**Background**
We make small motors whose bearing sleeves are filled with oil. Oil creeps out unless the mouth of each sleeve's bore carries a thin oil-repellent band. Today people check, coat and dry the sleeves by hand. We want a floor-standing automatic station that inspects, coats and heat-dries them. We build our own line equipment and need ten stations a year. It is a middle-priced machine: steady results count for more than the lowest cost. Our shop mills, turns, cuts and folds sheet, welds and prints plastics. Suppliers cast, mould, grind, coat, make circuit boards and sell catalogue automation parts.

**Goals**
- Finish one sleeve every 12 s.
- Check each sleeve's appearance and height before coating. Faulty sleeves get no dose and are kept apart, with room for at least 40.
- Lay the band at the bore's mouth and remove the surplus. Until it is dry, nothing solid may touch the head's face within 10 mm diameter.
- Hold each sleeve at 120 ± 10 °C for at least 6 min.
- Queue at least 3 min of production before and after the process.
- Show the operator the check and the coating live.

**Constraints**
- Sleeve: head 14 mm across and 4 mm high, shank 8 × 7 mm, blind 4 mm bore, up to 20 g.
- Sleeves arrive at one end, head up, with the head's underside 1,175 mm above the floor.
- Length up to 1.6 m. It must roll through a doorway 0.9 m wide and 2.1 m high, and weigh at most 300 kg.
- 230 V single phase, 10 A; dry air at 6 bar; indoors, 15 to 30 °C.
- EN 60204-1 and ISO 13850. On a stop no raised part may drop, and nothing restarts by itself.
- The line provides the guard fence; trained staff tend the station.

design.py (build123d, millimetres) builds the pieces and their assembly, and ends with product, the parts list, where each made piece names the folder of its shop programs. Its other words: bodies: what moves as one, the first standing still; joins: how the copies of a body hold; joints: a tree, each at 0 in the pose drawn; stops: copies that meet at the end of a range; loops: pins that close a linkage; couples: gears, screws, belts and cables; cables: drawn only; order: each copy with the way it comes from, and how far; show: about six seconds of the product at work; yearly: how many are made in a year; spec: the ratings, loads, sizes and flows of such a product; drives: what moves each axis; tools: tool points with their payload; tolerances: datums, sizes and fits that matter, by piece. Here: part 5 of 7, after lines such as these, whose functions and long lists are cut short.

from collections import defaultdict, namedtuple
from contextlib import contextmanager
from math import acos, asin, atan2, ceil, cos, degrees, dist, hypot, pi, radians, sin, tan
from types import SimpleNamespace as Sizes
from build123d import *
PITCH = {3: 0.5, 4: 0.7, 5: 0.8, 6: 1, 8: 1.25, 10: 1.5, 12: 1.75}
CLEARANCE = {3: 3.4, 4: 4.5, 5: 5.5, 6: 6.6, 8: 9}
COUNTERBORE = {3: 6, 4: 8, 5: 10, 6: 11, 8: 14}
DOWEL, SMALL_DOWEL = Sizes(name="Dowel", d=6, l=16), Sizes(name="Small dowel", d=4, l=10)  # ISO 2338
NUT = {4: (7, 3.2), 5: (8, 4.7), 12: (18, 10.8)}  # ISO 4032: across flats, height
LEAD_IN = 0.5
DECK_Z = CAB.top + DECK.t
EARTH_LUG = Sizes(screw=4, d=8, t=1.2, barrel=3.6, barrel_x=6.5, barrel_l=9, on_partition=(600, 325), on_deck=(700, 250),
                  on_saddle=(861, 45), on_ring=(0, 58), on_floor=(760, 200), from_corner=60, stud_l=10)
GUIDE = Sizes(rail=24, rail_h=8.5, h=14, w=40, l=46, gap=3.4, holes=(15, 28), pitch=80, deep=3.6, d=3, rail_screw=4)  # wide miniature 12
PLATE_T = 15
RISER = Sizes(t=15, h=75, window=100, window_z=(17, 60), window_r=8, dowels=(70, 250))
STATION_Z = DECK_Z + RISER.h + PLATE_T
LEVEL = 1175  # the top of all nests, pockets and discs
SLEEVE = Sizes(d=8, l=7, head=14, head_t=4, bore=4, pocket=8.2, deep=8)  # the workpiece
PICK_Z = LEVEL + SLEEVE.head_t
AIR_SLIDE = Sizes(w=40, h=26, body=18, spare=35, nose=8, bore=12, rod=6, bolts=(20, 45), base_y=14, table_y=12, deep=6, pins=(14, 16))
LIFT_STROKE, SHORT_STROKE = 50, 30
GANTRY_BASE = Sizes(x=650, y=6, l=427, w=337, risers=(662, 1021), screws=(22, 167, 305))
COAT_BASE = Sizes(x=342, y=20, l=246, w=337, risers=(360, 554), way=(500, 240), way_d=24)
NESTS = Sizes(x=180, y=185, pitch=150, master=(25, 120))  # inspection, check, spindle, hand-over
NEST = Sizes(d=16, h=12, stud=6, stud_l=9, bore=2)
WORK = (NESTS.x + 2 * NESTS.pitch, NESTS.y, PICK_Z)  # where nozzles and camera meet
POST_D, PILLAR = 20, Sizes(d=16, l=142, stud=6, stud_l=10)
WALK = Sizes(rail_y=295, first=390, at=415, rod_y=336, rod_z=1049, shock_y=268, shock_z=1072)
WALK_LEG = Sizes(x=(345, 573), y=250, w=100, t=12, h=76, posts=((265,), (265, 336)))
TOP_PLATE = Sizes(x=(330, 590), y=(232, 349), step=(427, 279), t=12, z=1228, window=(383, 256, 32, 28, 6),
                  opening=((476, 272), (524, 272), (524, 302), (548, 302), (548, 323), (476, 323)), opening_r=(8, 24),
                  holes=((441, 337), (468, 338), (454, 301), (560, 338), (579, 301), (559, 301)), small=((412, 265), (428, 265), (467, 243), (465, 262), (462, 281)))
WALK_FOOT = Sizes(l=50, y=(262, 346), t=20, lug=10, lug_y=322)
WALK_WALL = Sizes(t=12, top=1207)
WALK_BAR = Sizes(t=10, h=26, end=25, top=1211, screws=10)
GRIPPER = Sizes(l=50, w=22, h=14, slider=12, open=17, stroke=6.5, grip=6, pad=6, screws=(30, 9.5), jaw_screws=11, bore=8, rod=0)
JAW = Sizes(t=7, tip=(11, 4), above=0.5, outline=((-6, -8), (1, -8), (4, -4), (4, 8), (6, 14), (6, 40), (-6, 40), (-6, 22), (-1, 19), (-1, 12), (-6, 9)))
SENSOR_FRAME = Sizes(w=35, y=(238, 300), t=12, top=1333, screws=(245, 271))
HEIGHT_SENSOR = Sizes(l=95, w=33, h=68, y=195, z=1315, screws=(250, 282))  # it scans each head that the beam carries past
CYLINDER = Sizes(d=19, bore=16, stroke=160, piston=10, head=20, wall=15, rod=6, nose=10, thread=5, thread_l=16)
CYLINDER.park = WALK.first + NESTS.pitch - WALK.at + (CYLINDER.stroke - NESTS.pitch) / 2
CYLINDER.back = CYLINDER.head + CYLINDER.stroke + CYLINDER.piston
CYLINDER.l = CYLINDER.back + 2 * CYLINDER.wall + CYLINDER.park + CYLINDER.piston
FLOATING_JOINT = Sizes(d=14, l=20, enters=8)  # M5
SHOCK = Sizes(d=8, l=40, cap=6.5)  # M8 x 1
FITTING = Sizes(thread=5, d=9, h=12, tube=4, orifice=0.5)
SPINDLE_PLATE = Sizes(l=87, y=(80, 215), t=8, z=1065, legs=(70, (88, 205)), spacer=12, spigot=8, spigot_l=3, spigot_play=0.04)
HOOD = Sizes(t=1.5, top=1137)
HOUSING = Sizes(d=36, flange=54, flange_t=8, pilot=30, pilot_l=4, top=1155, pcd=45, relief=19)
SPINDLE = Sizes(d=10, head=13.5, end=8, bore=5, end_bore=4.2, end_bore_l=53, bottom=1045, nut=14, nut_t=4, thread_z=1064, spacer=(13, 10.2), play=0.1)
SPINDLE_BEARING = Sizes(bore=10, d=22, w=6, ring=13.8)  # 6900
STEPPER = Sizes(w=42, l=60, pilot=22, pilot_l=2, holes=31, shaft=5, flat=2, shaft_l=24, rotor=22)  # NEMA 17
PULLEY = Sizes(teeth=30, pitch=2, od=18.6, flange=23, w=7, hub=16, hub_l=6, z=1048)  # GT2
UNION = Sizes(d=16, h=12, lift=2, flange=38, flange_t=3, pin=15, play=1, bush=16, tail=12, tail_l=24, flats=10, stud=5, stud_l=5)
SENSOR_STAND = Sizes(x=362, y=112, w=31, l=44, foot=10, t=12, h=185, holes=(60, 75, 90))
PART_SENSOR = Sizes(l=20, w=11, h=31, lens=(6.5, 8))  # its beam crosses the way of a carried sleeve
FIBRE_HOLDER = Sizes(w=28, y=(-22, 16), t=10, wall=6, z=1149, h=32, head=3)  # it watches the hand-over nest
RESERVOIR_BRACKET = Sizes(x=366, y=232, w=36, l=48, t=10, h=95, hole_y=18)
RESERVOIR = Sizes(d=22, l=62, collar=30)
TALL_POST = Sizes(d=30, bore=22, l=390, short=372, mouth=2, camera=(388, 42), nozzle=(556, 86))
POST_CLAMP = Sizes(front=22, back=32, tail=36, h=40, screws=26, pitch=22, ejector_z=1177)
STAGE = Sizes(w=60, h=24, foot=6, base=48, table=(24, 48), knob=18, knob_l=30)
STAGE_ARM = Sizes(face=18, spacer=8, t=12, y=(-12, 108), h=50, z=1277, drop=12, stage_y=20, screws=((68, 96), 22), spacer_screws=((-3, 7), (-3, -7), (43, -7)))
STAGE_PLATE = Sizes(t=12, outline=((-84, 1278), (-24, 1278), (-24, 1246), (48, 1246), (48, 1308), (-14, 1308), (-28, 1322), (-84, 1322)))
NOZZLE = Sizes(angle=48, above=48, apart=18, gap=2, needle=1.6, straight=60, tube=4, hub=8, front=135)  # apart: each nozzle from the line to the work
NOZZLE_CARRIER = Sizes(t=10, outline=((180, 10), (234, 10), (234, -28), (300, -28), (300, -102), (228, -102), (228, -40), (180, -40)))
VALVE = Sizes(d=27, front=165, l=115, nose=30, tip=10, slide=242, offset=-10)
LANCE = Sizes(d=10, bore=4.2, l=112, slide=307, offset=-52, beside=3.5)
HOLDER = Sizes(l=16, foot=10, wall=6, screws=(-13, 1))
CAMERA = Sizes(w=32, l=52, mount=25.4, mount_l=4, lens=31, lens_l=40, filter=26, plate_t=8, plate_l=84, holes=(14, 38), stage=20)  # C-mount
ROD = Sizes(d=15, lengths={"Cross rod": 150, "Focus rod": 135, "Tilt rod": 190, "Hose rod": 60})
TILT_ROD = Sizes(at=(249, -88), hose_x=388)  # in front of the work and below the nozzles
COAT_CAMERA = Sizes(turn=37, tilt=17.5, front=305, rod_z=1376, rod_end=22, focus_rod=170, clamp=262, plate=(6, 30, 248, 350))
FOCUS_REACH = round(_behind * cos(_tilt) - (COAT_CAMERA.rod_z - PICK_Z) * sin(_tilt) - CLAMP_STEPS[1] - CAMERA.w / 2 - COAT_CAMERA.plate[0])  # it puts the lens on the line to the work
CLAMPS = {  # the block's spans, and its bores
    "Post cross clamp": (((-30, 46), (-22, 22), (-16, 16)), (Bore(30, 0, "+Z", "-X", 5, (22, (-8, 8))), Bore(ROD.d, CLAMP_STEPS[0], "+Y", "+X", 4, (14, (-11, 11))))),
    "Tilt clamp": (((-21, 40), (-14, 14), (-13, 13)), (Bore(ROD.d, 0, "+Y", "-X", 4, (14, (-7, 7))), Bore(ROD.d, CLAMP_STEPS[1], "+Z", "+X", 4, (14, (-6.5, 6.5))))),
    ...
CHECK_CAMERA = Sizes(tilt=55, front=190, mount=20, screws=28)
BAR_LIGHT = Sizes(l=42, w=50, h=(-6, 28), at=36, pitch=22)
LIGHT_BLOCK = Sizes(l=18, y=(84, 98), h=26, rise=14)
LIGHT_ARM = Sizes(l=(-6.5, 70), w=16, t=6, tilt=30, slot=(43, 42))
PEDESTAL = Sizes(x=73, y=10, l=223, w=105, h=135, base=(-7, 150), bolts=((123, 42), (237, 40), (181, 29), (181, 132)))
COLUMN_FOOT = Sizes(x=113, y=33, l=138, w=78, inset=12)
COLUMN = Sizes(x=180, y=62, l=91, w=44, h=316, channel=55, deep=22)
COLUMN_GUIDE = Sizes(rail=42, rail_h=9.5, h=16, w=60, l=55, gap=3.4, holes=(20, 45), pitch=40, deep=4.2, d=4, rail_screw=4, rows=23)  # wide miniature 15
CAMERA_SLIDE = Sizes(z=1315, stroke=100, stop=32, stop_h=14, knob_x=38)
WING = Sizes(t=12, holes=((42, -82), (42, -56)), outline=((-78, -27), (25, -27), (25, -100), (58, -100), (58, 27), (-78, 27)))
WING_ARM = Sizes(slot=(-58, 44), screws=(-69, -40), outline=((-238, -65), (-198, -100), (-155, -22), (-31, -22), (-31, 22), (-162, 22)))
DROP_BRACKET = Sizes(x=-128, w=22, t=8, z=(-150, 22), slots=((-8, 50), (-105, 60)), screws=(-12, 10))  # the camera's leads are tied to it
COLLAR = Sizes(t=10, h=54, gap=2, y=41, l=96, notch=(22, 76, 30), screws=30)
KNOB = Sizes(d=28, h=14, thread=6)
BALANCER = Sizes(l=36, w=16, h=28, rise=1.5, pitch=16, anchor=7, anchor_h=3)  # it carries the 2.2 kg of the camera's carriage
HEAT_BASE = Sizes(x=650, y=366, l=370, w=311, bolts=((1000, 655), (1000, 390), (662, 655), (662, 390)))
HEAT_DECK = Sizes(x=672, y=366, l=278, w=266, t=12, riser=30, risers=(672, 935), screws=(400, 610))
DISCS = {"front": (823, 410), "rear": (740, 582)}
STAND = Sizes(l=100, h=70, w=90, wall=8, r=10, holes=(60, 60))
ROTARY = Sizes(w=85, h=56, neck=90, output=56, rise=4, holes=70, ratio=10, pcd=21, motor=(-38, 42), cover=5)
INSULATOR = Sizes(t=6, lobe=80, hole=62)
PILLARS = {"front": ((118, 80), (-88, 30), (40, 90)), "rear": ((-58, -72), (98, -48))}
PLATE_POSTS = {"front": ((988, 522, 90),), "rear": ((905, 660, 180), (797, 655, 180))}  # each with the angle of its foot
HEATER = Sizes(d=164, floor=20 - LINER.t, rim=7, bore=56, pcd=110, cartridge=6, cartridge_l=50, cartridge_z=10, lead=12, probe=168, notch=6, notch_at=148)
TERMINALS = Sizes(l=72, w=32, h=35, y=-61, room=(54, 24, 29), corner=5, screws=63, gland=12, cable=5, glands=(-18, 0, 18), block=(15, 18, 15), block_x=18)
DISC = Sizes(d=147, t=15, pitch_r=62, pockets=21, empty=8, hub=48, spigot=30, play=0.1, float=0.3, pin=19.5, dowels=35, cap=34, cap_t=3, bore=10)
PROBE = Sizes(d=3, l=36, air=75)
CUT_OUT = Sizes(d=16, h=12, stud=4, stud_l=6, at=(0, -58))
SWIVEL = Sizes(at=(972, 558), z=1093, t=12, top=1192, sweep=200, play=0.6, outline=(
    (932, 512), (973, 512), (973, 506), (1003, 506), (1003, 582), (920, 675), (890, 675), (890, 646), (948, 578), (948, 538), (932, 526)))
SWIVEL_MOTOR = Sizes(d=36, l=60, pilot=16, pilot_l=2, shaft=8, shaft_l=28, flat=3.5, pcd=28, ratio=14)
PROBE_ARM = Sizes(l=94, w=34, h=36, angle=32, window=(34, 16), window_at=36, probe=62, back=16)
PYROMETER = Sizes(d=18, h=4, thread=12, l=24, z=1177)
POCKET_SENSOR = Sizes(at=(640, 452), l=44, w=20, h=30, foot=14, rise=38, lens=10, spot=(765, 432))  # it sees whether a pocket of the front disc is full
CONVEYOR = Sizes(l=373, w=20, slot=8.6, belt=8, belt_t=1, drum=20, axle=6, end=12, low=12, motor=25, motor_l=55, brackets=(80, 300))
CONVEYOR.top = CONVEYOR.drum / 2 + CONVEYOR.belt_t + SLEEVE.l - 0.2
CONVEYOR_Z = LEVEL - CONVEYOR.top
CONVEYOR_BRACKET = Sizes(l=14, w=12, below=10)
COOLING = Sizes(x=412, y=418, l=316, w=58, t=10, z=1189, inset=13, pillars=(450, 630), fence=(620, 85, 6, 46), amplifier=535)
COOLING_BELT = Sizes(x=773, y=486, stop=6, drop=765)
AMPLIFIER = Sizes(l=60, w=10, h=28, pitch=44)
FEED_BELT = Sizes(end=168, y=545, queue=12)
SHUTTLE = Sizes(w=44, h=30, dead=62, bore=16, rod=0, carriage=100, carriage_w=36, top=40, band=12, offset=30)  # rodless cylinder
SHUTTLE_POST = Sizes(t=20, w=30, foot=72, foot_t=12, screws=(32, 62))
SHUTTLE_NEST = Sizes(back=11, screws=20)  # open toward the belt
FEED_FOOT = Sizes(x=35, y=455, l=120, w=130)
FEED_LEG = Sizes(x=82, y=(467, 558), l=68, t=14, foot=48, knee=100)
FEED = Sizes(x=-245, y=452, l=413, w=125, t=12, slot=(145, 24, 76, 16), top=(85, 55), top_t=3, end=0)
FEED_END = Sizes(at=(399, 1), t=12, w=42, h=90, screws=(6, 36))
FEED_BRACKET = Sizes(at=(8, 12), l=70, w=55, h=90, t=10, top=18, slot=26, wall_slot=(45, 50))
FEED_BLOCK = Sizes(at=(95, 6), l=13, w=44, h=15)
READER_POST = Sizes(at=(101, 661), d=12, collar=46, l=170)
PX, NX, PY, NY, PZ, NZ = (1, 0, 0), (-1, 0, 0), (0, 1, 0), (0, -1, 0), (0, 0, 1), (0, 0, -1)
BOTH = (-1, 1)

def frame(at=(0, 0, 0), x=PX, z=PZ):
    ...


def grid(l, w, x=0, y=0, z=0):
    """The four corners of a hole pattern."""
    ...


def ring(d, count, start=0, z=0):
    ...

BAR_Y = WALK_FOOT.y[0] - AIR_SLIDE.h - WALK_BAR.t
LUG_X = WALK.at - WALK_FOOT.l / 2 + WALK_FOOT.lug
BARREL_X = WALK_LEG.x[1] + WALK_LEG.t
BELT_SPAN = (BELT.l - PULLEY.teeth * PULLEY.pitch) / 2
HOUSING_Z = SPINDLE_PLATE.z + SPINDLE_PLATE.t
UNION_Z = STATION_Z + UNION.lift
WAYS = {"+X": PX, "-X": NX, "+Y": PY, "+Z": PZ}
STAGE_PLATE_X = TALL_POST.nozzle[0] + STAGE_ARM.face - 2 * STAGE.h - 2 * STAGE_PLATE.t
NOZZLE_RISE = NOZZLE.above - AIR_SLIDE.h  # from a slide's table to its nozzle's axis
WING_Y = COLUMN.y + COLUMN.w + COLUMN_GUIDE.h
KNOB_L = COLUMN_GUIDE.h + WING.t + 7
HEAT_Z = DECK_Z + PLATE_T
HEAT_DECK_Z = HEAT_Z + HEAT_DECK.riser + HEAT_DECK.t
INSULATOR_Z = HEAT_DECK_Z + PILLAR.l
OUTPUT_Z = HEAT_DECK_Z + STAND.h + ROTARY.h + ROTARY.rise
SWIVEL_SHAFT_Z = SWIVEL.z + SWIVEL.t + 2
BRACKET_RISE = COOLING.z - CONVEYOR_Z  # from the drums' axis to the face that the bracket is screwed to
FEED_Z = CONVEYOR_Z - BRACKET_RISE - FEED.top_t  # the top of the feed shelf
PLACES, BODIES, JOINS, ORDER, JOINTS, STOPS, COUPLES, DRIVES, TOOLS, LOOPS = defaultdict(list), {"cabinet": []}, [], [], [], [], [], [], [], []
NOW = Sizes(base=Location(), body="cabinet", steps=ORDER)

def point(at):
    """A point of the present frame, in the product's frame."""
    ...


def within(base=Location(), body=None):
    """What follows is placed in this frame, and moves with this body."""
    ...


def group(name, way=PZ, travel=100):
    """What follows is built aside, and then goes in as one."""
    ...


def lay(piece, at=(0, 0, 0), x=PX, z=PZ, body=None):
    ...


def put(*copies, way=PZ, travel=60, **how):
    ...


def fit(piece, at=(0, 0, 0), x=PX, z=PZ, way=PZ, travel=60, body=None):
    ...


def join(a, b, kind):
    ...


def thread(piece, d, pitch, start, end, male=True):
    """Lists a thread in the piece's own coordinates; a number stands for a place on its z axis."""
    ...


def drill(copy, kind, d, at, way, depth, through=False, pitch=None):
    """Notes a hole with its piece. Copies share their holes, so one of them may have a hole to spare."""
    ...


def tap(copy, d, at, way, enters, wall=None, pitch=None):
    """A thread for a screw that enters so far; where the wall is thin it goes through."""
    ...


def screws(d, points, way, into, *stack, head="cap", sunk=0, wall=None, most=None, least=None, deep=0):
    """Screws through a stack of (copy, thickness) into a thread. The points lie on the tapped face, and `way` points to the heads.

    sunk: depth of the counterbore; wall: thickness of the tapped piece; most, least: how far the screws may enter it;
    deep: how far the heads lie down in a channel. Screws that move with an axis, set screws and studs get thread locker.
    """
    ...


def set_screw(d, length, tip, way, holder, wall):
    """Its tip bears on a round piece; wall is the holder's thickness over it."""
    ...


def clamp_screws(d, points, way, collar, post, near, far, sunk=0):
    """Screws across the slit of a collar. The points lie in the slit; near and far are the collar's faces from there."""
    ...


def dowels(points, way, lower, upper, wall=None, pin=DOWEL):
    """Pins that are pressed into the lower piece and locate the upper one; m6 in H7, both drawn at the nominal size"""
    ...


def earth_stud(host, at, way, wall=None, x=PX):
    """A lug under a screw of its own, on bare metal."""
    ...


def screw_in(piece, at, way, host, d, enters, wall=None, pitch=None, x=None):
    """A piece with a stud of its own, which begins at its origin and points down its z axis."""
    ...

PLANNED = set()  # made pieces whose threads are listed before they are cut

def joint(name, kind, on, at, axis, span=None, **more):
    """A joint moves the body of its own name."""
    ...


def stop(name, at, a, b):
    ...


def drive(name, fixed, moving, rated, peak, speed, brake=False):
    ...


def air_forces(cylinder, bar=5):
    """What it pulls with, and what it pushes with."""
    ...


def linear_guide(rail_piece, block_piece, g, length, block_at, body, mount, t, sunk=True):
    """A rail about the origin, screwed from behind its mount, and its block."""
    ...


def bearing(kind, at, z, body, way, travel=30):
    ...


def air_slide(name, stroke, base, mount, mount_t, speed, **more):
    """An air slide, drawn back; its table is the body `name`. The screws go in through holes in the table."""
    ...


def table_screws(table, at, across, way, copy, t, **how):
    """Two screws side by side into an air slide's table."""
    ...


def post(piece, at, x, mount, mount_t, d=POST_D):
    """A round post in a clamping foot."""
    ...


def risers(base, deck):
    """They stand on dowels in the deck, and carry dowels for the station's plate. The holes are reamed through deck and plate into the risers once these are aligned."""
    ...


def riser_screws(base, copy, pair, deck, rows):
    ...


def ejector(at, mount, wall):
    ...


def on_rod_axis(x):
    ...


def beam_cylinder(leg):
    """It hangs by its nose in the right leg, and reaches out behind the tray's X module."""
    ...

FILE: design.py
def walking_beam(carriage, legs, barrel, piston, pusher):
    w, f, (left, right), t = WALK, WALK_FOOT, WALK_LEG.x, WALK_LEG.t
    low, wall_z, c = STATION_Z + GUIDE.h, STATION_Z + GUIDE.h + f.t, CYLINDER
    span = (w.first - w.at, w.first + NESTS.pitch - w.at)
    at_station = {"beam park": c.park, "walking beam": span[0]}  # the beam goes down only where its jaws straddle the nests
    with within(body="walking beam"):
        socket = LUG_X + FLOATING_JOINT.l
        fit("Nut M5", on_rod_axis(socket + NUT[5][1]), way=NX, travel=c.thread_l)
        link = fit("Floating joint", on_rod_axis(LUG_X), way=NX, travel=c.thread_l)
        tap(link, c.thread, (socket, w.rod_y, w.rod_z), PX, FLOATING_JOINT.enters)
        thread("Floating joint", c.thread, PITCH[c.thread], 0, c.thread_l)
        with group("beam carriage", [(-c.thread_l - 4, 0, 0), (0, 0, 230)]):
            foot, wall = fit("Beam carriage", (w.at, w.rail_y, low)), fit("Beam wall", (w.at - f.l / 2, f.y[0], wall_z))
            screws(4, [(w.at + side * 15, f.y[0] + WALK_WALL.t / 2, wall_z) for side in BOTH], NZ, wall, (foot, f.t), sunk=7)
            table = air_slide("beam lift", SHORT_STROKE, frame((w.at, f.y[0], WALK_WALL.top), NZ, NY), wall, WALK_WALL.t, 200, after=at_station)
        screws(GUIDE.d, grid(*GUIDE.holes, w.at, w.rail_y, low), PZ, carriage, (foot, f.t), sunk=True, most=GUIDE.deep)
        drill(foot, "drill", CLEARANCE[CYLINDER.thread], (LUG_X, w.rod_y, w.rod_z), PX, f.lug, True)
        fit("Nut M5", on_rod_axis(LUG_X - f.lug), way=NX, travel=15)
    joint("walking beam", "slide", "cabinet", (w.at, w.rail_y, STATION_Z + GUIDE.rail_h), PX, span, after={"beam park": c.park})
    drive("walking beam", barrel, piston, *air_forces(c), 300)
    # Parked, the full face of the park piston (100 N) holds the beam against the rod side of its own piston (86 N).
    joint("beam park", "slide", "cabinet", (BARREL_X + c.back, w.rod_y, w.rod_z), PX, (0, c.park))
    drive("beam park", barrel, pusher, *air_forces(c), 300)
    for end in (0, c.park):
        stop("beam park", end, pusher, barrel)
    for leg, outside, way, end in zip(legs, (left, right + t), (NX, PX), span):
        drill(leg, "tap", SHOCK.d, (leg.at.position.X + t, w.shock_y, w.shock_z), PX, t, True, 1)
        shock = fit("Shock absorber", (w.at + end + way[0] * f.l / 2, w.shock_y, w.shock_z), PY, -Vector(way), way=way, travel=SHOCK.l)
        fit("Shock nut", (outside, w.shock_y, w.shock_z), PY, way, way=way, travel=SHOCK.l)
        stop("walking beam", end, wall, shock)
    thread("Shock absorber", SHOCK.d, 1, -3, -SHOCK.l)
    PLANNED.add("Beam leg")

    top, first, g = WALK_BAR.top, NESTS.x - span[0], GRIPPER
    with within(body="beam lift"):
        (down, aside), back = AIR_SLIDE.pins, BAR_Y + WALK_BAR.t
        with group("beam with pins", [(0, -SMALL_DOWEL.l, 0), (0, 0, 60)]):
            bar = fit("Walking beam", (first - WALK_BAR.end, BAR_Y, top - WALK_BAR.h))
            dowels([(w.at + side * aside, back, WALK_WALL.top - down) for side in BOTH], PY, bar, None, WALK_BAR.t, SMALL_DOWEL)
        table_screws(table, (w.at, back, top - WALK_BAR.screws), PX, NY, bar, WALK_BAR.t, sunk=True)
    seat = LEVEL + JAW.above + SHORT_STROKE
    for k in range(3):
        x, middle = first + k * NESTS.pitch, BAR_Y - g.w / 2
        with within(Pos(x, 0, seat - g.pad), "beam lift"):
            body = lay("Gripper body", (0, BAR_Y, 0))
            names = {side: f"{hand} jaw {k + 1}" for side, hand in zip(BOTH, ("left", "right"))}
            sliders = {side: lay("Gripper slider", (side * g.open, middle, 0), body=name) for side, name in names.items()}
            put(body, *sliders.values(), travel=30)
            screws(3, [(side * g.screws[0] / 2, BAR_Y, -g.screws[1]) for side in BOTH], NY, bar, (body, g.w), sunk=True, wall=WALK_BAR.t)
            for side, name in names.items():
                with within(body=name):
                    finger = fit("Left jaw" if side < 0 else "Right jaw", (side * g.open, NESTS.y, g.pad), travel=15)
                    screws(3, [(side * g.open, middle + row * g.jaw_screws / 2, g.pad) for row in BOTH], PZ, sliders[side], (finger, JAW.t), sunk=True, most=4.5)
                joint(name, "slide", "beam lift", (side * g.open, middle, 0), (-side, 0, 0), (0, g.stroke))
                for end in (0, g.stroke):
                    stop(name, end, sliders[side], body)
                drive(name, body, sliders[side], *(force / 2 for force in air_forces(g)), 60)
    TOOLS.append({"on": finger.name, "at": [x, NESTS.y, seat], "payload_kg": 0.06})
    p = TOP_PLATE
    posts = [pair for leg, x, rows in zip(legs, WALK_LEG.x, WALK_LEG.posts) for pair in pillars([(x + t / 2, y) for y in rows], STATION_Z + WALK_LEG.h, leg, piece="Top post")]
    roof = fit("Top plate", (p.x[0], p.y[0], p.z))
    for copy, at in posts:
        screws(5, [(*at, p.z)], PZ, copy, (roof, p.t), sunk=True)
    f, s = SENSOR_FRAME, HEIGHT_SENSOR
    with group("height sensor"):
        holder, sensor = fit("Sensor frame", (p.x[0] - f.w, f.y[0], p.z)), fit("Height sensor", (p.x[0] - f.w, s.y, s.z), way=NX)
        screws(4, [(p.x[0] - f.w, y, f.top - f.t / 2) for y in s.screws], NX, holder, (sensor, s.w), sunk=True)
    screws(5, [(p.x[0], y, p.z + p.t / 2) for y in f.screws], NX, roof, (holder, f.w))


def nest(at, host):
    return screw_in("Nest", (*at, LEVEL - NEST.h), PZ, host, NEST.stud, NEST.stud_l)


def spindle(base):
    p, h, w = SPINDLE_PLATE, HOUSING, SPINDLE_BEARING.w
    with within(Pos(WORK[0], WORK[1], 0)):
        # The union hangs on the shaft: a soft bush steadies its tail, and a pin with play keeps its body from turning.
        fit("Union bush", (0, 0, STATION_Z), travel=30)
        dowels([(UNION.pin, 0, STATION_Z)], PZ, base, None)
        feet = [(side * p.legs[0] / 2, y - NESTS.y, STATION_Z) for side in BOTH for y in p.legs[1]]
        put(*(lay("Spindle leg", at) for at in feet))
        with group("spindle"):
            deck = fit("Spindle plate", (0, 0, p.z))
            housing = fit("Spindle housing", (0, 0, HOUSING_Z))
            screws(4, ring(h.pcd, 4, 45, HOUSING_Z), PZ, deck, (housing, h.flange_t), wall=p.t)
            bearing("Spindle bearing", (0, 0, HOUSING_Z - h.pilot_l), PZ, "spindle", NZ)
            fit("Bearing spacer", (0, 0, HOUSING_Z - h.pilot_l + w), travel=h.top - HOUSING_Z + 10, body="spindle")  # the nut clamps through it
            bearing("Spindle bearing", (0, 0, h.top - w), PZ, "spindle", PZ)
            with within(body="spindle"):
                shaft = fit("Spindle shaft", (0, 0, SPINDLE.bottom), travel=h.top - SPINDLE.bottom + 10)
                fit("Spindle nut", (0, 0, HOUSING_Z - h.pilot_l), z=NZ, way=NZ)
                thread("Spindle shaft", SPINDLE.d, 1, SPINDLE.thread_z - SPINDLE.bottom, HOUSING_Z - h.pilot_l + 1 - SPINDLE.bottom)
                thread("Spindle nut", SPINDLE.d, 1, 0, SPINDLE.nut_t, male=False)
                chuck = nest((0, 0), shaft)
                tap(shaft, UNION.stud, (0, 0, SPINDLE.bottom), NZ, UNION.stud_l)
                thread("Union rotor", UNION.stud, PITCH[UNION.stud], SPINDLE.bottom - UNION_Z, SPINDLE.bottom - UNION_Z + UNION.stud_l)
            with within(frame((0, -BELT_SPAN, HOUSING_Z), PX, NZ)):
                case, rotor = put(lay("Stepper case"), lay("Stepper rotor", body="spindle motor"), way=NZ)
                screws(3, grid(STEPPER.holes, STEPPER.holes), PZ, case, (None, p.t), most=4.5)
            pulleys = []
            for piece, y, body, bears in (("Spindle pulley", 0, "spindle", SPINDLE.end / 2), ("Motor pulley", -BELT_SPAN, "spindle motor", STEPPER.flat)):
                with within(Pos(0, y, PULLEY.z), body):
                    pulleys.append(fit(piece, way=NZ))
                    set_screw(3, 5, (bears, 0, PULLEY.w + 2 + PULLEY.hub_l / 2), PX, pulleys[-1], PULLEY.hub / 2 - bears)
            belt = lay("Spindle belt", (0, -BELT_SPAN / 2, PULLEY.z + 1.5))
            NOW.steps.append({"put": [belt.name], "in_place": "wound"})  # an endless belt, laid on with the motor slid in; no teeth are drawn
            put(lay("Union body", (0, 0, UNION_Z)), lay("Union rotor", (0, 0, UNION_Z), body="spindle"), way=NZ, travel=20)
        for x, y, _ in feet:
            drill(base, "ream", p.spigot, (x, y, STATION_Z), PZ, p.spigot_l + LEAD_IN)
            drill(deck, "ream", p.spigot, (x, y, p.z), NZ, p.spigot_l + LEAD_IN)
        screws(5, feet, PZ, base, (None, p.z - STATION_Z), (deck, p.t), wall=PLATE_T, least=p.spigot_l + 8)
        hood = fit("Spindle hood", (0, 0, p.z), PY, travel=LEVEL - p.z + 10)
        for side in BOTH:
            screws(3, [(side * p.l / 2, y - NESTS.y, p.z + p.t / 2) for y in (p.y[0] + 25, p.y[1] - 25)], (side, 0, 0), deck, (hood, HOOD.t), head="button")
        front = fit("Hood front", (-p.l / 2 - HOOD.t, p.y[0] - NESTS.y, p.z), PX, NY, way=NY, travel=20)
        screws(3, [(side * p.l / 4, p.y[0] - NESTS.y, p.z + p.t / 2) for side in BOTH], NY, deck, (front, HOOD.t), head="button")
        join(fit("Sleeve", (0, 0, LEVEL), travel=15, body="spindle"), chuck, "rests")
        joint("spindle", "hinge", "cabinet", (0, 0, h.top - w / 2), PZ)
        joint("spindle motor", "hinge", "cabinet", (0, -BELT_SPAN, HOUSING_Z), PZ)
    COUPLES.append({"follows": "spindle motor", "drive": "spindle", "between": [pulleys[1].name, pulleys[0].name], "belt": belt.name})
    drive("spindle", case, rotor, 0.3, 0.6, 1800)


def stage(piece, base, mount, wall=None):
    with within(base):
        copy = fit(piece, travel=20)  # set by its micrometer and locked; its table has no joint here
        screws(4, [(0, side * STAGE.base / 2, 0) for side in BOTH], PZ, mount, (copy, STAGE.foot), wall=wall, deep=STAGE.h)
    return copy


def stage_screws(base, on, copy, t, **how):
    with within(base):
        screws(4, grid(*STAGE.table, z=STAGE.h), PZ, on, (copy, t), most=8, **how)


def nozzle_frame():
    """Its x points down the nozzles to the work, and its z along the tilt rod."""
    return frame(WORK, (0, cos(radians(NOZZLE.angle)), -sin(radians(NOZZLE.angle))), PX)


def tighten(clamp, k, held, side=-1):
    """Draws a slit clamp's bore k shut, from that side."""
    spans, bores = CLAMPS[clamp.piece]
    b, across = bores[k], 1 if bores[k].axis == "+Z" else 2
    way, faces = Vector((PY, PZ)[across - 1]) * side, [abs(face) for face in spans[across]][::-side]
    with within(NOW.base.inverse() * clamp.at):
        points = [Vector(b.at, 0, 0) + Vector(WAYS[b.slit]) * b.screws[0] + Vector(WAYS[b.axis]) * along for along in b.screws[1]]
        clamp_screws(b.screw, points, way, clamp, held, *faces, sunk=True)


def nozzles(tall_post):
    a, (x, y), face, (s, off) = STAGE_ARM, TALL_POST.nozzle, -NOZZLE.above, TILT_ROD.at
    back, middle = x + a.face + a.spacer, a.z - a.drop
    clamp = fit("Arm clamp", (x, y, middle), travel=STATION_Z + TALL_POST.short - a.z + a.h)
    tighten(clamp, 0, tall_post)
    with group("stage arm", PX, 20):
        arm, spacer = fit("Stage arm", (back, a.y[0], middle - a.h / 2)), fit("Stage spacer", (x + a.face, a.stage_y - STAGE.w / 2, a.z - STAGE.w / 2), way=NX)
        screws(3, [(back, along, a.z + rise) for along, rise in a.spacer_screws], PX, spacer, (arm, a.t), sunk=True, wall=a.spacer)
    screws(5, [(back, along, middle + side * a.screws[1] / 2) for along in a.screws[0] for side in BOTH], PX, clamp, (arm, a.t), sunk=True, most=8)
    first = frame((x + a.face, a.stage_y, a.z), PZ, NX)
    second = frame((x + a.face - STAGE.h - STAGE_PLATE.t, a.stage_y, a.z), NY, NX)
    lower = stage("Nozzle stage", first, spacer, a.spacer)
    adapter = fit("Stage adapter", first * Pos(0, 0, STAGE.h), way=NX, travel=20)
    stage_screws(first, lower, adapter, STAGE_PLATE.t, sunk=True)
    upper = stage("Nozzle stage", second, adapter, STAGE_PLATE.t)
    plate_copy = fit("Stage plate", (STAGE_PLATE_X, a.stage_y, a.z), way=NX, travel=20)
    stage_screws(second, upper, plate_copy, STAGE_PLATE.t, sunk=True)

    end, table_end = STAGE_PLATE_X + STAGE_PLATE.t - WORK[0], SHORT_STROKE + AIR_SLIDE.spare + (AIR_SLIDE.nose + HOLDER.l) / 2
    with group("nozzles", [(-STAGE_PLATE.t - 2, 0, 0), (0, -100, 100)]), within(nozzle_frame()):
        carrier = fit("Nozzle carrier", (-s, off, face - NOZZLE_CARRIER.t))
        cross = fit("Cross block", (-s, off, face + CLAMPS["Cross block"][0][2][1]))
        screws(4, [(15 - s, off + side * 7, face) for side in BOTH], NZ, cross, (carrier, NOZZLE_CARRIER.t), sunk=True)
        shaft = fit("Tilt rod", (-s, off, end - ROD.lengths["Tilt rod"]), way=NZ, travel=ROD.lengths["Tilt rod"])
        tighten(cross, 0, shaft)
        for name, unit, across, rise, piece in (("dosing", VALVE, NOZZLE.apart, 0, "Valve holder"), ("suction", LANCE, -NOZZLE.apart, LANCE.beside, "Lance holder")):
            table = air_slide(name, SHORT_STROKE, Pos(-unit.slide, unit.offset, face), carrier, NOZZLE_CARRIER.t, 100)
            with within(body=name):
                front = table_end - unit.slide  # the holder's screws go into the table's nose
                holder = fit(piece, (front, unit.offset, -NOZZLE_RISE))
                screws(4, [(front - HOLDER.l / 2, unit.offset + along, -NOZZLE_RISE) for along in HOLDER.screws], PZ, table, (holder, HOLDER.foot), sunk=True, most=AIR_SLIDE.deep)
                if unit is VALVE:
                    tool = fit("Needle valve", (-VALVE.front, across, rise), PY, PX, way=NX, travel=VALVE.l)
                else:
                    tool = fit("Suction lance", (-NOZZLE.front, across, rise), PY, PX, way=NX, travel=LANCE.l + 10)
                    screw_in("Air fitting", (-NOZZLE.front - LANCE.l, across, rise), NX, tool, FITTING.thread, 4)
                set_screw(4, HOLDER.wall, (front - HOLDER.l / 2, across, rise + unit.d / 2), PZ, holder, HOLDER.wall)
                needle = fit("Needle", (-NOZZLE.front, across, rise), (0, across / NOZZLE.apart, 0), PX, way=PX, travel=10)
                join(needle, tool, "press" if unit is VALVE else "glue")  # a Luer taper in the valve, drawn straight
    with within(nozzle_frame()):
        axis = point((-s, off, end))
    drill(plate_copy, "ream", ROD.d, axis, PX, STAGE_PLATE.t, True)
    set_screw(6, 10, axis + Vector(-STAGE_PLATE.t / 2, 0, ROD.d / 2), PZ, plate_copy, STAGE_PLATE.outline[-1][1] - axis.Z - ROD.d / 2)
    with within(frame((TILT_ROD.hose_x, axis.Y, axis.Z), PZ, PY)):  # the tubes to both heads are tied to the short rod
        clamp = fit("Hose clamp", way=NY, travel=80)
        tighten(clamp, 0, shaft)
        tighten(clamp, 1, fit("Hose rod", (CLAMPS["Hose clamp"][1][1].at, 0, -15), way=NZ, travel=40))


def camera_seat(front):
    """In a camera's frame, whose z runs from the work up the optical axis: the frame of its focusing stage."""
    return frame((-CAMERA.w / 2 - CAMERA.plate_t - STAGE.h, 0, front + CAMERA.stage), PZ, PX)


def lens(body, front, light):
    c = CAMERA
    drill(body, "tap", c.mount, (0, 0, front), NZ, c.mount_l + 2, pitch=25.4 / 32)
    thread("Lens", c.mount, 25.4 / 32, 0, c.mount_l)
    fit("Lens", (0, 0, front), way=NZ, travel=15)
    thread("Lens", c.filter, 0.5, -c.lens_l, 6 - c.lens_l, male=False)
    thread(light, c.filter, 0.5, 0, c.mount_l)
    fit(light, (0, 0, front - c.lens_l), way=NZ, travel=15)


def camera_screws(body, front, carrier, t):
    screws(3, [(-CAMERA.w / 2, side * CAMERA.w / 4, front + z) for z in CAMERA.holes for side in BOTH], NX, body, (carrier, t), sunk=True, most=5)


def check_camera(front, mount):
    c, seat = CAMERA, camera_seat(front)
    focus = stage("Focus stage", seat, mount)
    with group("check camera", PX, 30):
        body = fit("Camera", (0, 0, front))
        carrier = fit("Camera plate", (-c.w / 2 - c.plate_t, -STAGE.w / 2, front + c.stage - STAGE.w / 2), way=NX)
        camera_screws(body, front, carrier, c.plate_t)
        lens(body, front, "Ring light")
    stage_screws(seat, focus, carrier, c.plate_t)

def post_clamp(base, tall_post):
    c = POST_CLAMP
    with within(base):
        copy = fit("Post clamp", travel=STATION_Z + TALL_POST.l - base.position.Z + 10)
        clamp_screws(5, [(-c.screws, 0, (c.h + side * c.pitch) / 2) for side in BOTH], NY, copy, tall_post, c.front, c.back)
    return copy


def coat_camera(tall_post):
    c, (x, y) = POST_CLAMP, TALL_POST.camera
    ejector((x - c.back, y, c.ejector_z + c.h / 2), post_clamp(frame((x, y, c.ejector_z), PY), tall_post), None)
    k, turn = COAT_CAMERA, Pos(WORK) * Rot(0, 0, COAT_CAMERA.turn)
    view, (t, w, low, _) = turn * Rot(0, -k.tilt, 0), k.plate
    along, aside, rise = (turn.inverse() * Pos(x, y, k.rod_z)).position
    with within(turn):  # the post's clamp sets height and bearing, and the cross rod the place from side to side
        with group("cross rod", PZ, STATION_Z + TALL_POST.l - k.rod_z + 30):
            first = fit("Post cross clamp", (along, aside, rise))
            along += CLAMPS["Post cross clamp"][1][1].at
            cross_rod = fit("Cross rod", (along, k.rod_end, rise), PX, NY, way=PY, travel=ROD.lengths["Cross rod"])
            tighten(first, 1, cross_rod, 1)
        tighten(first, 0, tall_post)
    along, _, rise = (view.inverse() * turn * Pos(along, 0, rise)).position
    with within(view):  # the next clamp sets the tilt, and the last one the focus
        second = fit("Tilt clamp", (along, 0, rise), way=PY, travel=40)
        tighten(second, 0, cross_rod, 1)
        along += CLAMPS["Tilt clamp"][1][1].at
        focus_rod = fit("Focus rod", (along, 0, k.focus_rod), travel=90)
        tighten(second, 1, focus_rod)
        with group("coat camera", PZ, 70), within(Pos(along + FOCUS_REACH + t + CAMERA.w / 2, 0, 0)):
            third, strip = fit("Focus clamp", (-CAMERA.w / 2 - t - FOCUS_REACH, 0, k.clamp)), fit("Camera strip", (-CAMERA.w / 2 - t, -w / 2, low), way=PX)
            screws(4, [(-CAMERA.w / 2 - t, side * w / 4, k.clamp) for side in BOTH], PX, third, (strip, t), head="countersunk")
            body = fit("Camera", (0, 0, k.front), way=PX)
            camera_screws(body, k.front, strip, t)
            lens(body, k.front, "Lens hood")
        tighten(third, 0, focus_rod)


def coating_station(deck):
    c, r, s = COAT_BASE, RESERVOIR_BRACKET, SENSOR_STAND
    pair = risers(c, deck)
    with group("coating station", [(0, 0, 12), (0, -25, 0), (0, 0, 250)]):
        base = fit("Coating base", (c.x, c.y, STATION_Z - PLATE_T))
        middle = WALK.first + NESTS.pitch / 2
        with within(Pos(middle, WALK.rail_y, STATION_Z)):
            carriage = linear_guide("Beam rail", "Guide block", GUIDE, NESTS.pitch + GUIDE.l, WALK.at - middle, "walking beam", base, PLATE_T)
        legs = put(*(lay("Beam leg", (x, WALK_LEG.y, STATION_Z)) for x in WALK_LEG.x))
        for leg, x in zip(legs, WALK_LEG.x):
            screws(5, [(x + WALK_LEG.t / 2, WALK_LEG.y + y, STATION_Z) for y in (15, WALK_LEG.w - 35)], NZ, leg, (base, PLATE_T))
        cylinder = beam_cylinder(legs[1])
        bracket = fit("Reservoir bracket", (r.x, r.y - r.l, STATION_Z))
        screws(4, [(r.x + x, r.y - r.t / 2, STATION_Z) for x in (r.w / 2 - 2, r.w - 7)], NZ, bracket, (base, PLATE_T))
    riser_screws(c, base, pair, deck, GANTRY_BASE.screws[::2])
    seat = (r.x + r.w / 2, r.y - r.l + r.hole_y, STATION_Z + r.h)
    drill(bracket, "drill", RESERVOIR.d + 0.5, seat, PZ, r.t, True)
    join(fit("Reservoir", seat, travel=RESERVOIR.l + 20), bracket, "rests")
    stand = fit("Sensor stand", (s.x, s.y, STATION_Z))
    screws(5, [(s.x + s.w / 2 + side * 8, s.y + 12, STATION_Z) for side in BOTH], PZ, base, (stand, s.foot), wall=PLATE_T)
    with within(frame((s.x + s.w / 2, s.y + s.l, STATION_Z + s.h - PART_SENSOR.h / 2), NX, PY)):
        sensor = fit("Part sensor", travel=15)
        screws(3, [(0, side * 10, 0) for side in BOTH], PZ, stand, (sensor, PART_SENSOR.w), wall=s.t)
    spindle(base)
    walking_beam(carriage, legs, *cylinder)
    camera_post = post("Tall post", (*TALL_POST.camera, STATION_Z), PX, base, PLATE_T, TALL_POST.d)
    nozzles(post("Nozzle post", (*TALL_POST.nozzle, STATION_Z), NY, base, PLATE_T, TALL_POST.d))
    coat_camera(camera_post)


def nests(deck):
    x, y, pitch = NESTS.x, NESTS.y, NESTS.pitch
    shuttle(deck)
    for at, along in ((NESTS.master, NY), ((x + pitch, y), PY), ((x + 3 * pitch, y), PY)):
        nest(at, post("Nest post", (*at, DECK_Z), along, deck, None))
    f = FIBRE_HOLDER
    with within(Pos(*at, f.z)):
        holder = fit("Fibre holder")
        set_screw(4, f.y[1] - POST_D // 2, (0, POST_D / 2, f.t / 2), PY, holder, f.y[1] - POST_D / 2)
        screw_in("Fibre head", (0, f.y[0], LEVEL + SLEEVE.head_t / 2 - f.z), NY, holder, f.head, f.wall, f.wall)


def inspection_column(deck):
    p, f, c, g, s = PEDESTAL, COLUMN_FOOT, COLUMN, COLUMN_GUIDE, CAMERA_SLIDE
    z = DECK_Z + PLATE_T
    with group("pedestal"):
        base = fit("Pedestal base", (p.x, p.base[0], DECK_Z))
        legs = put(*(lay("Pedestal leg", (x, p.y, z)) for x in (p.x, p.x + p.l - PLATE_T)))
        leg_screws = [[(leg.at.position.X + PLATE_T / 2, y) for y in (p.y + 15, p.y + p.w - 15)] for leg in legs]
        for leg, points in zip(legs, leg_screws):
            screws(6, [(*at, z) for at in points], NZ, leg, (base, PLATE_T), sunk=True)
    screws(6, [(*at, DECK_Z) for at in p.bolts], PZ, deck, (base, PLATE_T), sunk=True)
    z += p.h
    top = fit("Pedestal top", (p.x, p.y, z))
    for leg, points in zip(legs, leg_screws):
        screws(6, [(*at, z) for at in points], PZ, leg, (top, PLATE_T), sunk=True)
    z += PLATE_T
    on_column = frame((c.x, c.y + c.w, s.z), PZ, PY)
    with group("column"):
        foot, column = fit("Column foot", (f.x, f.y, z)), fit("Column", (c.x, c.y, z + PLATE_T))
        screws(6, grid((c.l + c.channel) / 2, c.w - 20, c.x, c.y + c.w / 2, z + PLATE_T), NZ, column, (foot, PLATE_T), sunk=True)
        with within(on_column):
            carriage = linear_guide("Column rail", "Column guide block", g, g.l + s.stroke, 0, "camera height", column, c.w - c.deep)
            joint("camera height", "slide", "cabinet", (0, 0, g.rail_h), PX, (-s.stroke / 2, s.stroke / 2), holds_by=["Clamp knob-1", column.name])
            for side in BOTH:
                along = side * (g.l + s.stroke + s.stop) / 2
                end = fit("Column stop", (along, 0, 0))
                screws(4, [(along, y * g.rows / 2, 0) for y in BOTH], PZ, column, (end, s.stop_h), sunk=True)
                for y in BOTH:
                    drill(column, "tap", 4, (along, y * g.rows / 2, 0), PZ, c.w - c.deep, True)
                stop("camera height", side * s.stroke / 2, carriage, end)
            with within(Pos(along + BALANCER.rise, 0, s.stop_h)):
                balancer = fit("Balancer")
                screws(3, [(side * BALANCER.pitch / 2, 0, 0) for side in BOTH], PZ, end, (balancer, BALANCER.w), sunk=True, wall=s.stop_h)
        with within(body="camera height"):
            wing, back = fit("Camera wing", (c.x, WING_Y + WING.t, s.z), PX, NY, way=PY), WING_Y + WING.t
            with within(on_column):
                screws(g.d, grid(*g.holes, z=g.h), PZ, carriage, (wing, WING.t), most=g.deep)
            screw_in("Wire anchor", (c.x, WING_Y + WING.t / 2, s.z + WING.outline[-1][1]), PZ, wing, 4, 8)
            k, rows = COLLAR, [s.z + side * COLLAR.screws / 2 for side in BOTH]
            front = fit("Collar front", (c.x - k.l / 2, k.y, s.z - k.h / 2), way=NY)
            for side in BOTH:
                middle = c.x + side * (k.l + k.t) / 2
                cheek = fit("Collar side", (middle - k.t / 2, k.y, s.z - k.h / 2), way=(side, 0, 0), travel=20)
                screws(4, [(middle, WING_Y, row) for row in rows], PY, cheek, (wing, WING.t), sunk=True)
                screws(4, [(c.x + side * k.l / 2, k.y + k.t / 2, row) for row in rows], (side, 0, 0), front, (cheek, k.t), head="countersunk")
            drill(wing, "tap", KNOB.thread, (c.x + s.knob_x, back, s.z), PY, WING.t, True)
            thread("Clamp knob", KNOB.thread, PITCH[KNOB.thread], 0, -KNOB_L)
            fit("Clamp knob", (c.x + s.knob_x, c.y + c.w + KNOB_L, s.z), PX, PY, way=PY)
            b, a, n = BAR_LIGHT, LIGHT_ARM, LIGHT_BLOCK
            outside, z_pivot = c.x + k.l / 2 + k.t, s.z + n.rise
            pivot = fit("Light block", (outside, n.y[0], z_pivot - n.h / 2), way=PX, travel=20)
            screws(3, [(outside, sum(n.y) / 2, z_pivot + side * (n.h / 2 - 5)) for side in BOTH], PX, cheek, (pivot, n.l), sunk=True, wall=k.t)
            with within(frame((outside + n.l / 2 + 1, n.y[0], z_pivot), PX, NY) * Rot(0, 0, -a.tilt)):  # arm and light are set in their slots and screwed tight
                with group("bar light", PZ, 30):
                    arm, light = fit("Light arm"), fit("Bar light", (b.at, 0, 0), way=NZ)
                    screws(4, [(b.at + side * b.pitch / 2, 0, 0) for side in BOTH], PZ, light, (None, a.t), head="button")
                screws(5, [(0, 0, 0)], PZ, pivot, (arm, a.t), wall=n.y[1] - n.y[0])
            with within(frame((c.x, back, s.z), PX, NY)):
                arm, d = fit("Wing arm", (0, 0, -WING.t), way=NZ, travel=20), DROP_BRACKET
                screws(5, [(x, 0, 0) for x in WING_ARM.screws], NZ, wing, (None, WING.t), wall=WING.t)
                fit("Drop bracket", (d.x, 0, 0), travel=20)
                screws(5, [(d.x, y, 0) for y in d.screws], PZ, arm, (None, d.t), head="button", wall=WING.t)
            with within(Pos(NESTS.x, NESTS.y, PICK_Z) * Rot(0, -CHECK_CAMERA.tilt, 0)):
                seat = camera_seat(CHECK_CAMERA.front).position
                mount = fit("Camera mount", seat, way=PY)
                points = [(seat.X - CHECK_CAMERA.mount / 2, back + WING.t - NESTS.y, seat.Z + side * CHECK_CAMERA.screws / 2) for side in BOTH]
                screws(5, points, NY, mount, (arm, WING.t), sunk=True)
                check_camera(CHECK_CAMERA.front, mount)
    screws(6, grid(f.l - 2 * f.inset, f.w - 2 * f.inset, f.x + f.l / 2, f.y + f.w / 2, z), PZ, top, (foot, PLATE_T), sunk=True, wall=PLATE_T)


# ======================================================================================== assembly plan: heating and shelves
def pillars(points, z, host, wall=None, piece="Pillar"):
    return [(screw_in(piece, (*at, z), PZ, host, PILLAR.stud, PILLAR.stud_l, wall), at) for at in points]


def heater_terminals(which, board):
    """The cut-out's tabs and the joints of the mains leads lie under a closed cover, and glands hold the leads."""
    t = TERMINALS
    with within(Pos(0, t.y, INSULATOR_Z)):
        terminals = fit("Terminal block", (t.block_x, 0, 0), way=NZ, travel=20)
        screws(3, [(t.block_x, 0, 0)], NZ, board, (terminals, t.block[2]), wall=INSULATOR.t)
        with group(f"{which} terminal cover", NZ, t.h):
            cover = fit("Terminal cover")
            for x in t.glands:
                screw_in("Terminal gland", (x, 0, -t.h), NZ, cover, t.gland, t.h - t.room[2], t.h - t.room[2], 1.5)
        screws(3, [(side * t.screws / 2, 0, 0) for side in BOTH], NZ, board, (cover, t.h), wall=INSULATOR.t)


def heated_disc(which, stand, deck, more_posts):
    name, r, h, d = f"{which} disc", ROTARY, HEATER, DISC
    with within(Pos(*DISCS[which], 0)):
        z, ring_z = HEAT_DECK_Z + STAND.h, INSULATOR_Z + INSULATOR.t
        case, output, _ = put(lay("Rotary case", (0, 0, z)), lay("Rotary output", (0, 0, z), body=name), lay("Rotary motor", (0, 0, z)))
        screws(5, grid(r.holes, r.holes, z=z), PZ, stand, (case, r.h), sunk=13.5, wall=STAND.wall)
        posts = pillars(PILLARS[which], HEAT_DECK_Z, deck, HEAT_DECK.t) + [(copy, Vector(at) - Vector(DISCS[which])) for copy, at in more_posts]
        with group(f"{which} heater"):
            heater = fit("Heater ring", (0, 0, ring_z))
            fit("Disc liner", (0, 0, ring_z + h.floor))  # the rim centres it
            for side in BOTH:
                mouth = (side * h.d / 2, 0, ring_z + h.cartridge_z)
                drill(heater, "ream", h.cartridge, mouth, (side, 0, 0), h.cartridge_l - 1)
                fit("Cartridge heater", mouth, NY, (side, 0, 0), way=(side, 0, 0))
                set_screw(3, 5, (side * (h.d / 2 - 12), 0, mouth[2] - h.cartridge / 2), NZ, heater, h.cartridge_z - h.cartridge / 2)
            screw_in("Thermal cut-out", (*CUT_OUT.at, ring_z), NZ, heater, CUT_OUT.stud, CUT_OUT.stud_l)
            earth_stud(heater, (*EARTH_LUG.on_ring, ring_z), NZ)
            screw_in("Ring thermocouple", ring(h.d - h.rim, 1, h.probe, LEVEL)[0], PZ, heater, PROBE.d, 6)
            board = fit(f"{which.capitalize()} insulator", (0, 0, INSULATOR_Z), way=NZ)
            screws(4, ring(h.pcd, 4, 45, ring_z), NZ, heater, (board, INSULATOR.t))
            heater_terminals(which, board)
        for copy, at in posts:
            screws(5, [(*tuple(at)[:2], INSULATOR_Z)], PZ, copy, (board, INSULATOR.t))
        with within(body=name):
            # Two dowels centre and clock the hub. The disc floats on its spigot, lies on the liner, and is driven by a pin.
            disc = lay("Pocket disc", (0, 0, LEVEL - d.t))
            with group(f"{which} hub"):
                hub = fit("Disc hub", (0, 0, OUTPUT_Z))
                dowels(ring(d.dowels, 2, z=OUTPUT_Z), NZ, hub, output)
                dowels([(0, -d.pin, LEVEL - d.t - d.float)], PZ, hub, None, pin=SMALL_DOWEL)
            drill(disc, "ream", SMALL_DOWEL.d + d.play / 2, (0, -d.pin, LEVEL - d.t), NZ, SMALL_DOWEL.l / 2 + 1)
            put(disc)
            cap = fit("Disc cap", (0, 0, LEVEL + d.float))
            screws(4, ring(r.pcd, 3, 90, OUTPUT_Z), PZ, output, (hub, LEVEL + d.float - OUTPUT_Z), (cap, d.cap_t), least=6)
            sleeves = [lay("Sleeve", at) for k, at in enumerate(ring(2 * d.pitch_r, d.pockets, z=LEVEL)) if k != d.empty]
            put(*sleeves, travel=15)
            for sleeve in sleeves:
                join(sleeve, disc, "rests")
        joint(name, "hinge", "cabinet", (0, 0, OUTPUT_Z), PZ)
    drive(name, case, output, 0.3 * r.ratio * 0.8, 0.6 * r.ratio * 0.8, 200)


def swivel_arm():
    s, m, a, p = SWIVEL, SWIVEL_MOTOR, PROBE_ARM, PYROMETER
    with within(Pos(*s.at, 0)):
        with group("swivel drive", PZ, INSULATOR_Z - s.z + 10):
            bracket = fit("Swivel bracket", (0, 0, s.z))
            with within(Pos(0, 0, s.z) * Rot(0, 0, a.angle)):
                motor, output = put(lay("Swivel motor"), lay("Swivel output", body="swivel"), way=NZ)
                screws(3, ring(m.pcd, 4, 45), PZ, motor, (bracket, s.t), sunk=True, most=6)
    (x, y, _), (x1, y1, _) = PLATE_POSTS["front"][0], PLATE_POSTS["rear"][0]
    set_screw(5, 6, (x + POST_D / 2, y, s.z + s.t / 2), PX, bracket, s.outline[3][0] - x - POST_D / 2)
    set_screw(5, 6, (x1, y1 + POST_D / 2, s.z + s.t / 2), PY, bracket, s.outline[5][1] - y1 - POST_D / 2)
    with within(Pos(*s.at, 0) * Rot(0, 0, a.angle)):
        with within(body="swivel"):
            shaft = fit("Swivel shaft", (0, 0, SWIVEL_SHAFT_Z), travel=m.shaft_l)
            drill(shaft, "ream", m.shaft, (0, 0, SWIVEL_SHAFT_Z), NZ, s.z + m.shaft_l + 1 - SWIVEL_SHAFT_Z)
            set_screw(4, 6, (m.flat, 0, SWIVEL_SHAFT_Z + 7), PX, shaft, POST_D / 2 - m.flat)
            with group("probe arm"), within(Pos(0, 0, s.top - a.h)):
                arm = fit("Probe arm")
                screw_in("Air thermocouple", (a.probe, a.w / 2 - 5, a.h), PZ, arm, PROBE.d, 6)
                nose = a.l - a.back
                screw_in("Pyrometer", (nose, 0, p.z - s.top + a.h), PX, arm, p.thread, p.l, nose - a.window_at - a.window[0] / 2 + 3, 1)
            set_screw(5, 6, (-POST_D / 2, 0, s.top - a.h / 2), NX, arm, a.back - POST_D / 2)
        joint("swivel", "hinge", "cabinet", (0, 0, s.z), PZ, (0, s.sweep))
    drive("swivel", motor, output, 1, 1.5, 180)


def heating_station(deck):
    b, d = HEAT_BASE, HEAT_DECK
    base = fit("Heating base", (b.x, b.y, DECK_Z))
    screws(6, [(*at, DECK_Z) for at in b.bolts], PZ, deck, (base, PLATE_T), sunk=True)
    posts = {which: [(post("Plate post", (x, y, HEAT_Z), ring(2, 1, turn)[0], base, PLATE_T), (x, y)) for x, y, turn in places] for which, places in PLATE_POSTS.items()}
    pair = put(*(lay("Heating riser", (x, d.y, HEAT_Z)) for x in d.risers))
    with group("heating deck"):
        upper, stands = fit("Heating deck", (d.x, d.y, HEAT_DECK_Z - d.t)), {}
        for which, at in DISCS.items():
            stands[which] = fit("Stage stand", (*at, HEAT_DECK_Z + STAND.h / 2))
            screws(5, grid(*STAND.holes, *at, HEAT_DECK_Z), NZ, stands[which], (upper, d.t), wall=STAND.wall)
    for x, riser in zip(d.risers, pair):
        screws(6, [(x + RISER.t / 2, y, HEAT_Z) for y in d.screws], PZ, base, (riser, d.riser), (upper, d.t), sunk=True, wall=PLATE_T)
    swivel_arm()
    for which in ("rear", "front"):
        heated_disc(which, stands[which], upper, posts[which])


def conveyor(name, stack, up):
    """A belt conveyor in the present frame, on two brackets. They are screwed to a stack of plates above it (up = 1) or below it (-1)."""
    c, b = CONVEYOR, CONVEYOR_BRACKET
    with group(f"{name} conveyor", (0, 0, -up), 30):
        case, belt = lay("Conveyor frame"), lay("Conveyor belt", (c.l / 2, 0, 0))
        drum, idler = (lay("Conveyor drum", (x, 0, 0), PX, PY, body) for x, body in ((c.l - c.end, name), (c.end, f"{name} idler")))
        put(case, belt, drum, idler)
        seats = [(x, (c.w + b.w) / 2, up * BRACKET_RISE) for x in c.brackets]
        brackets = [fit("Conveyor bracket", at, (-up, 0, 0), (0, 0, -up), way=PY, travel=20) for at in seats]
        for x, bracket in zip(c.brackets, brackets):
            screws(5, [(x, c.w / 2, 0)], PY, case, (bracket, b.w), sunk=True, wall=c.w)
    for at, bracket in zip(seats, brackets):
        screws(5, [at], (0, 0, up), bracket, *stack, sunk=True)
    for body, x in ((name, c.l - c.end), (f"{name} idler", c.end)):
        joint(body, "hinge", "cabinet", (x, 0, 0), PY)
    COUPLES.append({"follows": f"{name} idler", "drive": name, "between": [idler.name, drum.name], "belt": belt.name})
    drive(name, case, drum, 0.2, 0.5, 570)
    return case, belt


def cooling_shelf(deck):
    c, b = COOLING, COOLING_BELT
    top, back = c.z + c.t, c.y + c.w
    posts = pillars([(x, c.y + y) for x in c.pillars for y in (c.inset - 3, c.w - 2 * c.inset)], DECK_Z, deck, piece="Shelf pillar")
    with group("cooling shelf", PZ, 100):
        shelf = fit("Cooling shelf", (c.x, c.y, c.z))
        with within(frame((b.x, b.y, CONVEYOR_Z), NX)):
            case, _ = conveyor("cooling belt", [(shelf, c.t)], 1)
        end = fit("Belt stop", (b.x - CONVEYOR.l + b.stop / 2, b.y - CONVEYOR.w / 2, LEVEL), travel=10)  # the cool sleeves queue against it
        screws(3, [(b.x - CONVEYOR.l + b.stop, b.y + side * (CONVEYOR.w + CONVEYOR.slot) / 4, LEVEL) for side in BOTH], PZ, case, (end, b.stop), most=5)
        x, l, w, h = c.fence
        fence = fit("Shelf fence", (x, b.y + CONVEYOR.w / 2, CONVEYOR_Z - CONVEYOR_BRACKET.below), way=PY, travel=20)
        screws(4, [(x + l / 2 + side * (l / 2 - 15), b.y + CONVEYOR.w / 2, CONVEYOR_Z) for side in BOTH], PY, case, (fence, w), head="button", most=5)
    for copy, at in posts:
        screws(5, [(*at, c.z)], PZ, copy, (shelf, c.t), sunk=True)
    with within(Pos(c.amplifier + AMPLIFIER.l / 2, back - AMPLIFIER.w / 2, top)):
        amplifier = fit("Fibre amplifier")
        screws(3, [(side * AMPLIFIER.pitch / 2, 0, 0) for side in BOTH], PZ, shelf, (amplifier, AMPLIFIER.h), sunk=True, wall=c.t)
    screw_in("Pocket sensor", (*POCKET_SENSOR.at, top), PZ, shelf, NEST.stud, NEST.stud_l, c.t, x=PX)


def shuttle(deck):
    """Its nest takes the first sleeve of the queue, and carries it under the check camera, where the walking beam picks it up."""
    s, p, stroke = SHUTTLE, SHUTTLE_POST, FEED_BELT.y - NESTS.y
    with within(Pos(NESTS.x, NESTS.y + s.offset, DECK_Z)):
        body, carriage = put(lay("Shuttle body"), lay("Shuttle carriage", body="shuttle"))
        screws(5, grid(s.w - 14, stroke + s.carriage + 12, y=stroke / 2), PZ, deck, (body, s.h), sunk=True)
        joint("shuttle", "slide", "cabinet", (0, 0, s.h / 2), PY, (0, stroke))
    with within(Pos(NESTS.x, NESTS.y, DECK_Z + s.top), "shuttle"):
        stand, high = fit("Shuttle post"), LEVEL - NEST.h - DECK_Z - s.top
        screws(5, [(0, y, 0) for y in p.screws], PZ, carriage, (stand, p.foot_t), most=8)
        cup = fit("Shuttle nest", (0, 0, high), travel=20)
        screws(3, [(0, side * SHUTTLE_NEST.screws / 2, high) for side in BOTH], PZ, stand, (cup, NEST.h), sunk=True)
    for end in (0, stroke):
        stop("shuttle", end, carriage, body)
    drive("shuttle", body, carriage, *air_forces(s), 600)


def feed_shelf(deck):
    f, g, s, b, k, e = FEED_FOOT, FEED_LEG, FEED, FEED_BRACKET, FEED_BLOCK, FEED_END
    z = DECK_Z + PLATE_T
    with group("feed stand"):
        foot, legs = fit("Feed foot", (f.x, f.y, DECK_Z)), put(*(lay("Feed leg", (g.x, y, z)) for y in g.y))
        for leg, y in zip(legs, g.y):
            screws(5, [(g.x + x, y + g.t / 2, z) for x in (g.l - g.foot + 10, g.l - 10)], NZ, leg, (foot, PLATE_T), sunk=True)
    screws(6, [(f.x + 15, f.y + 15, DECK_Z), (f.x + 15, f.y + f.w - 15, DECK_Z), (f.x + f.l - 20, f.y + f.w / 2, DECK_Z)], PZ, deck, (foot, PLATE_T), sunk=True)
    with group("feed shelf"):
        with within(Pos(s.x, s.y, FEED_Z)):
            shelf, end_plate = fit("Feed shelf", (0, 0, -s.t)), fit("Feed end plate", e.at)
            screws(5, [(e.at[0] + e.t / 2, e.at[1] + y, 0) for y in e.screws], NZ, end_plate, (shelf, s.t))
            bed, (l, w) = fit("Feed bed", s.top), (s.l - s.top[0] - s.end, s.w - s.top[1])
            screws(4, [(s.top[0] + x, s.top[1] + y, 0) for x in (15, l - 15) for y in (10, w - 8)], PZ, shelf, (bed, s.top_t), head="button", wall=s.t)
        with within(Pos(FEED_BELT.end - CONVEYOR.l, FEED_BELT.y, CONVEYOR_Z)):
            _, belt = conveyor("feed belt", [(bed, s.top_t), (shelf, s.t)], -1)
    for leg, y in zip(legs, g.y):
        points = [Vector(g.x + x, y + g.t / 2, FEED_Z - s.t) for x in (g.l - 38, g.l - 24)]
        screws(5, points, PZ, leg, (shelf, s.t), sunk=True)
    for at in points:  # the rear leg's screws are reached through the bed
        drill(bed, "drill", COUNTERBORE[5], at + Vector(0, 0, s.t + s.top_t), PZ, s.top_t, True)
    with within(Pos(s.x, s.y, FEED_Z)):
        bracket, end = fit("Feed bracket", b.at), fit("Feed stop", k.at)
        screws(5, [(b.at[0] + b.l / 2 + side * b.t, b.at[1] + b.w / 2 - 4, 0) for side in BOTH], PZ, shelf, (None, b.t), wall=s.t)
        screws(4, [(k.at[0] + k.l / 2, k.at[1] + y, 0) for y in (6, k.w - 6)], PZ, shelf, (end, k.h), sunk=True, wall=s.t)
        with within(frame((b.at[0] + b.l / 2, b.at[1] + b.w, PICK_Z - FEED_Z - SLEEVE.head_t / 2), NX, PY)):  # it tells the line before it that the belt is full
            sensor = fit("Queue sensor", way=PY, travel=30)
            screws(5, [(side * b.t, 0, 0) for side in BOTH], NZ, sensor, (None, b.t), head="button", most=7)
    sleeves = [lay("Sleeve", (FEED_BELT.end - CONVEYOR.end - k * (SLEEVE.head + 0.5), FEED_BELT.y, LEVEL + 0.2)) for k in range(FEED_BELT.queue)]
    put(*sleeves, travel=15)
    for sleeve in sleeves:
        join(sleeve, belt, "rests")
    stand = post("Reader post", (*READER_POST.at, DECK_Z), NX, deck, None)
    screw_in("Code reader", (*READER_POST.at, DECK_Z + READER_POST.l), PZ, stand, NEST.stud, NEST.stud_l, x=PX)
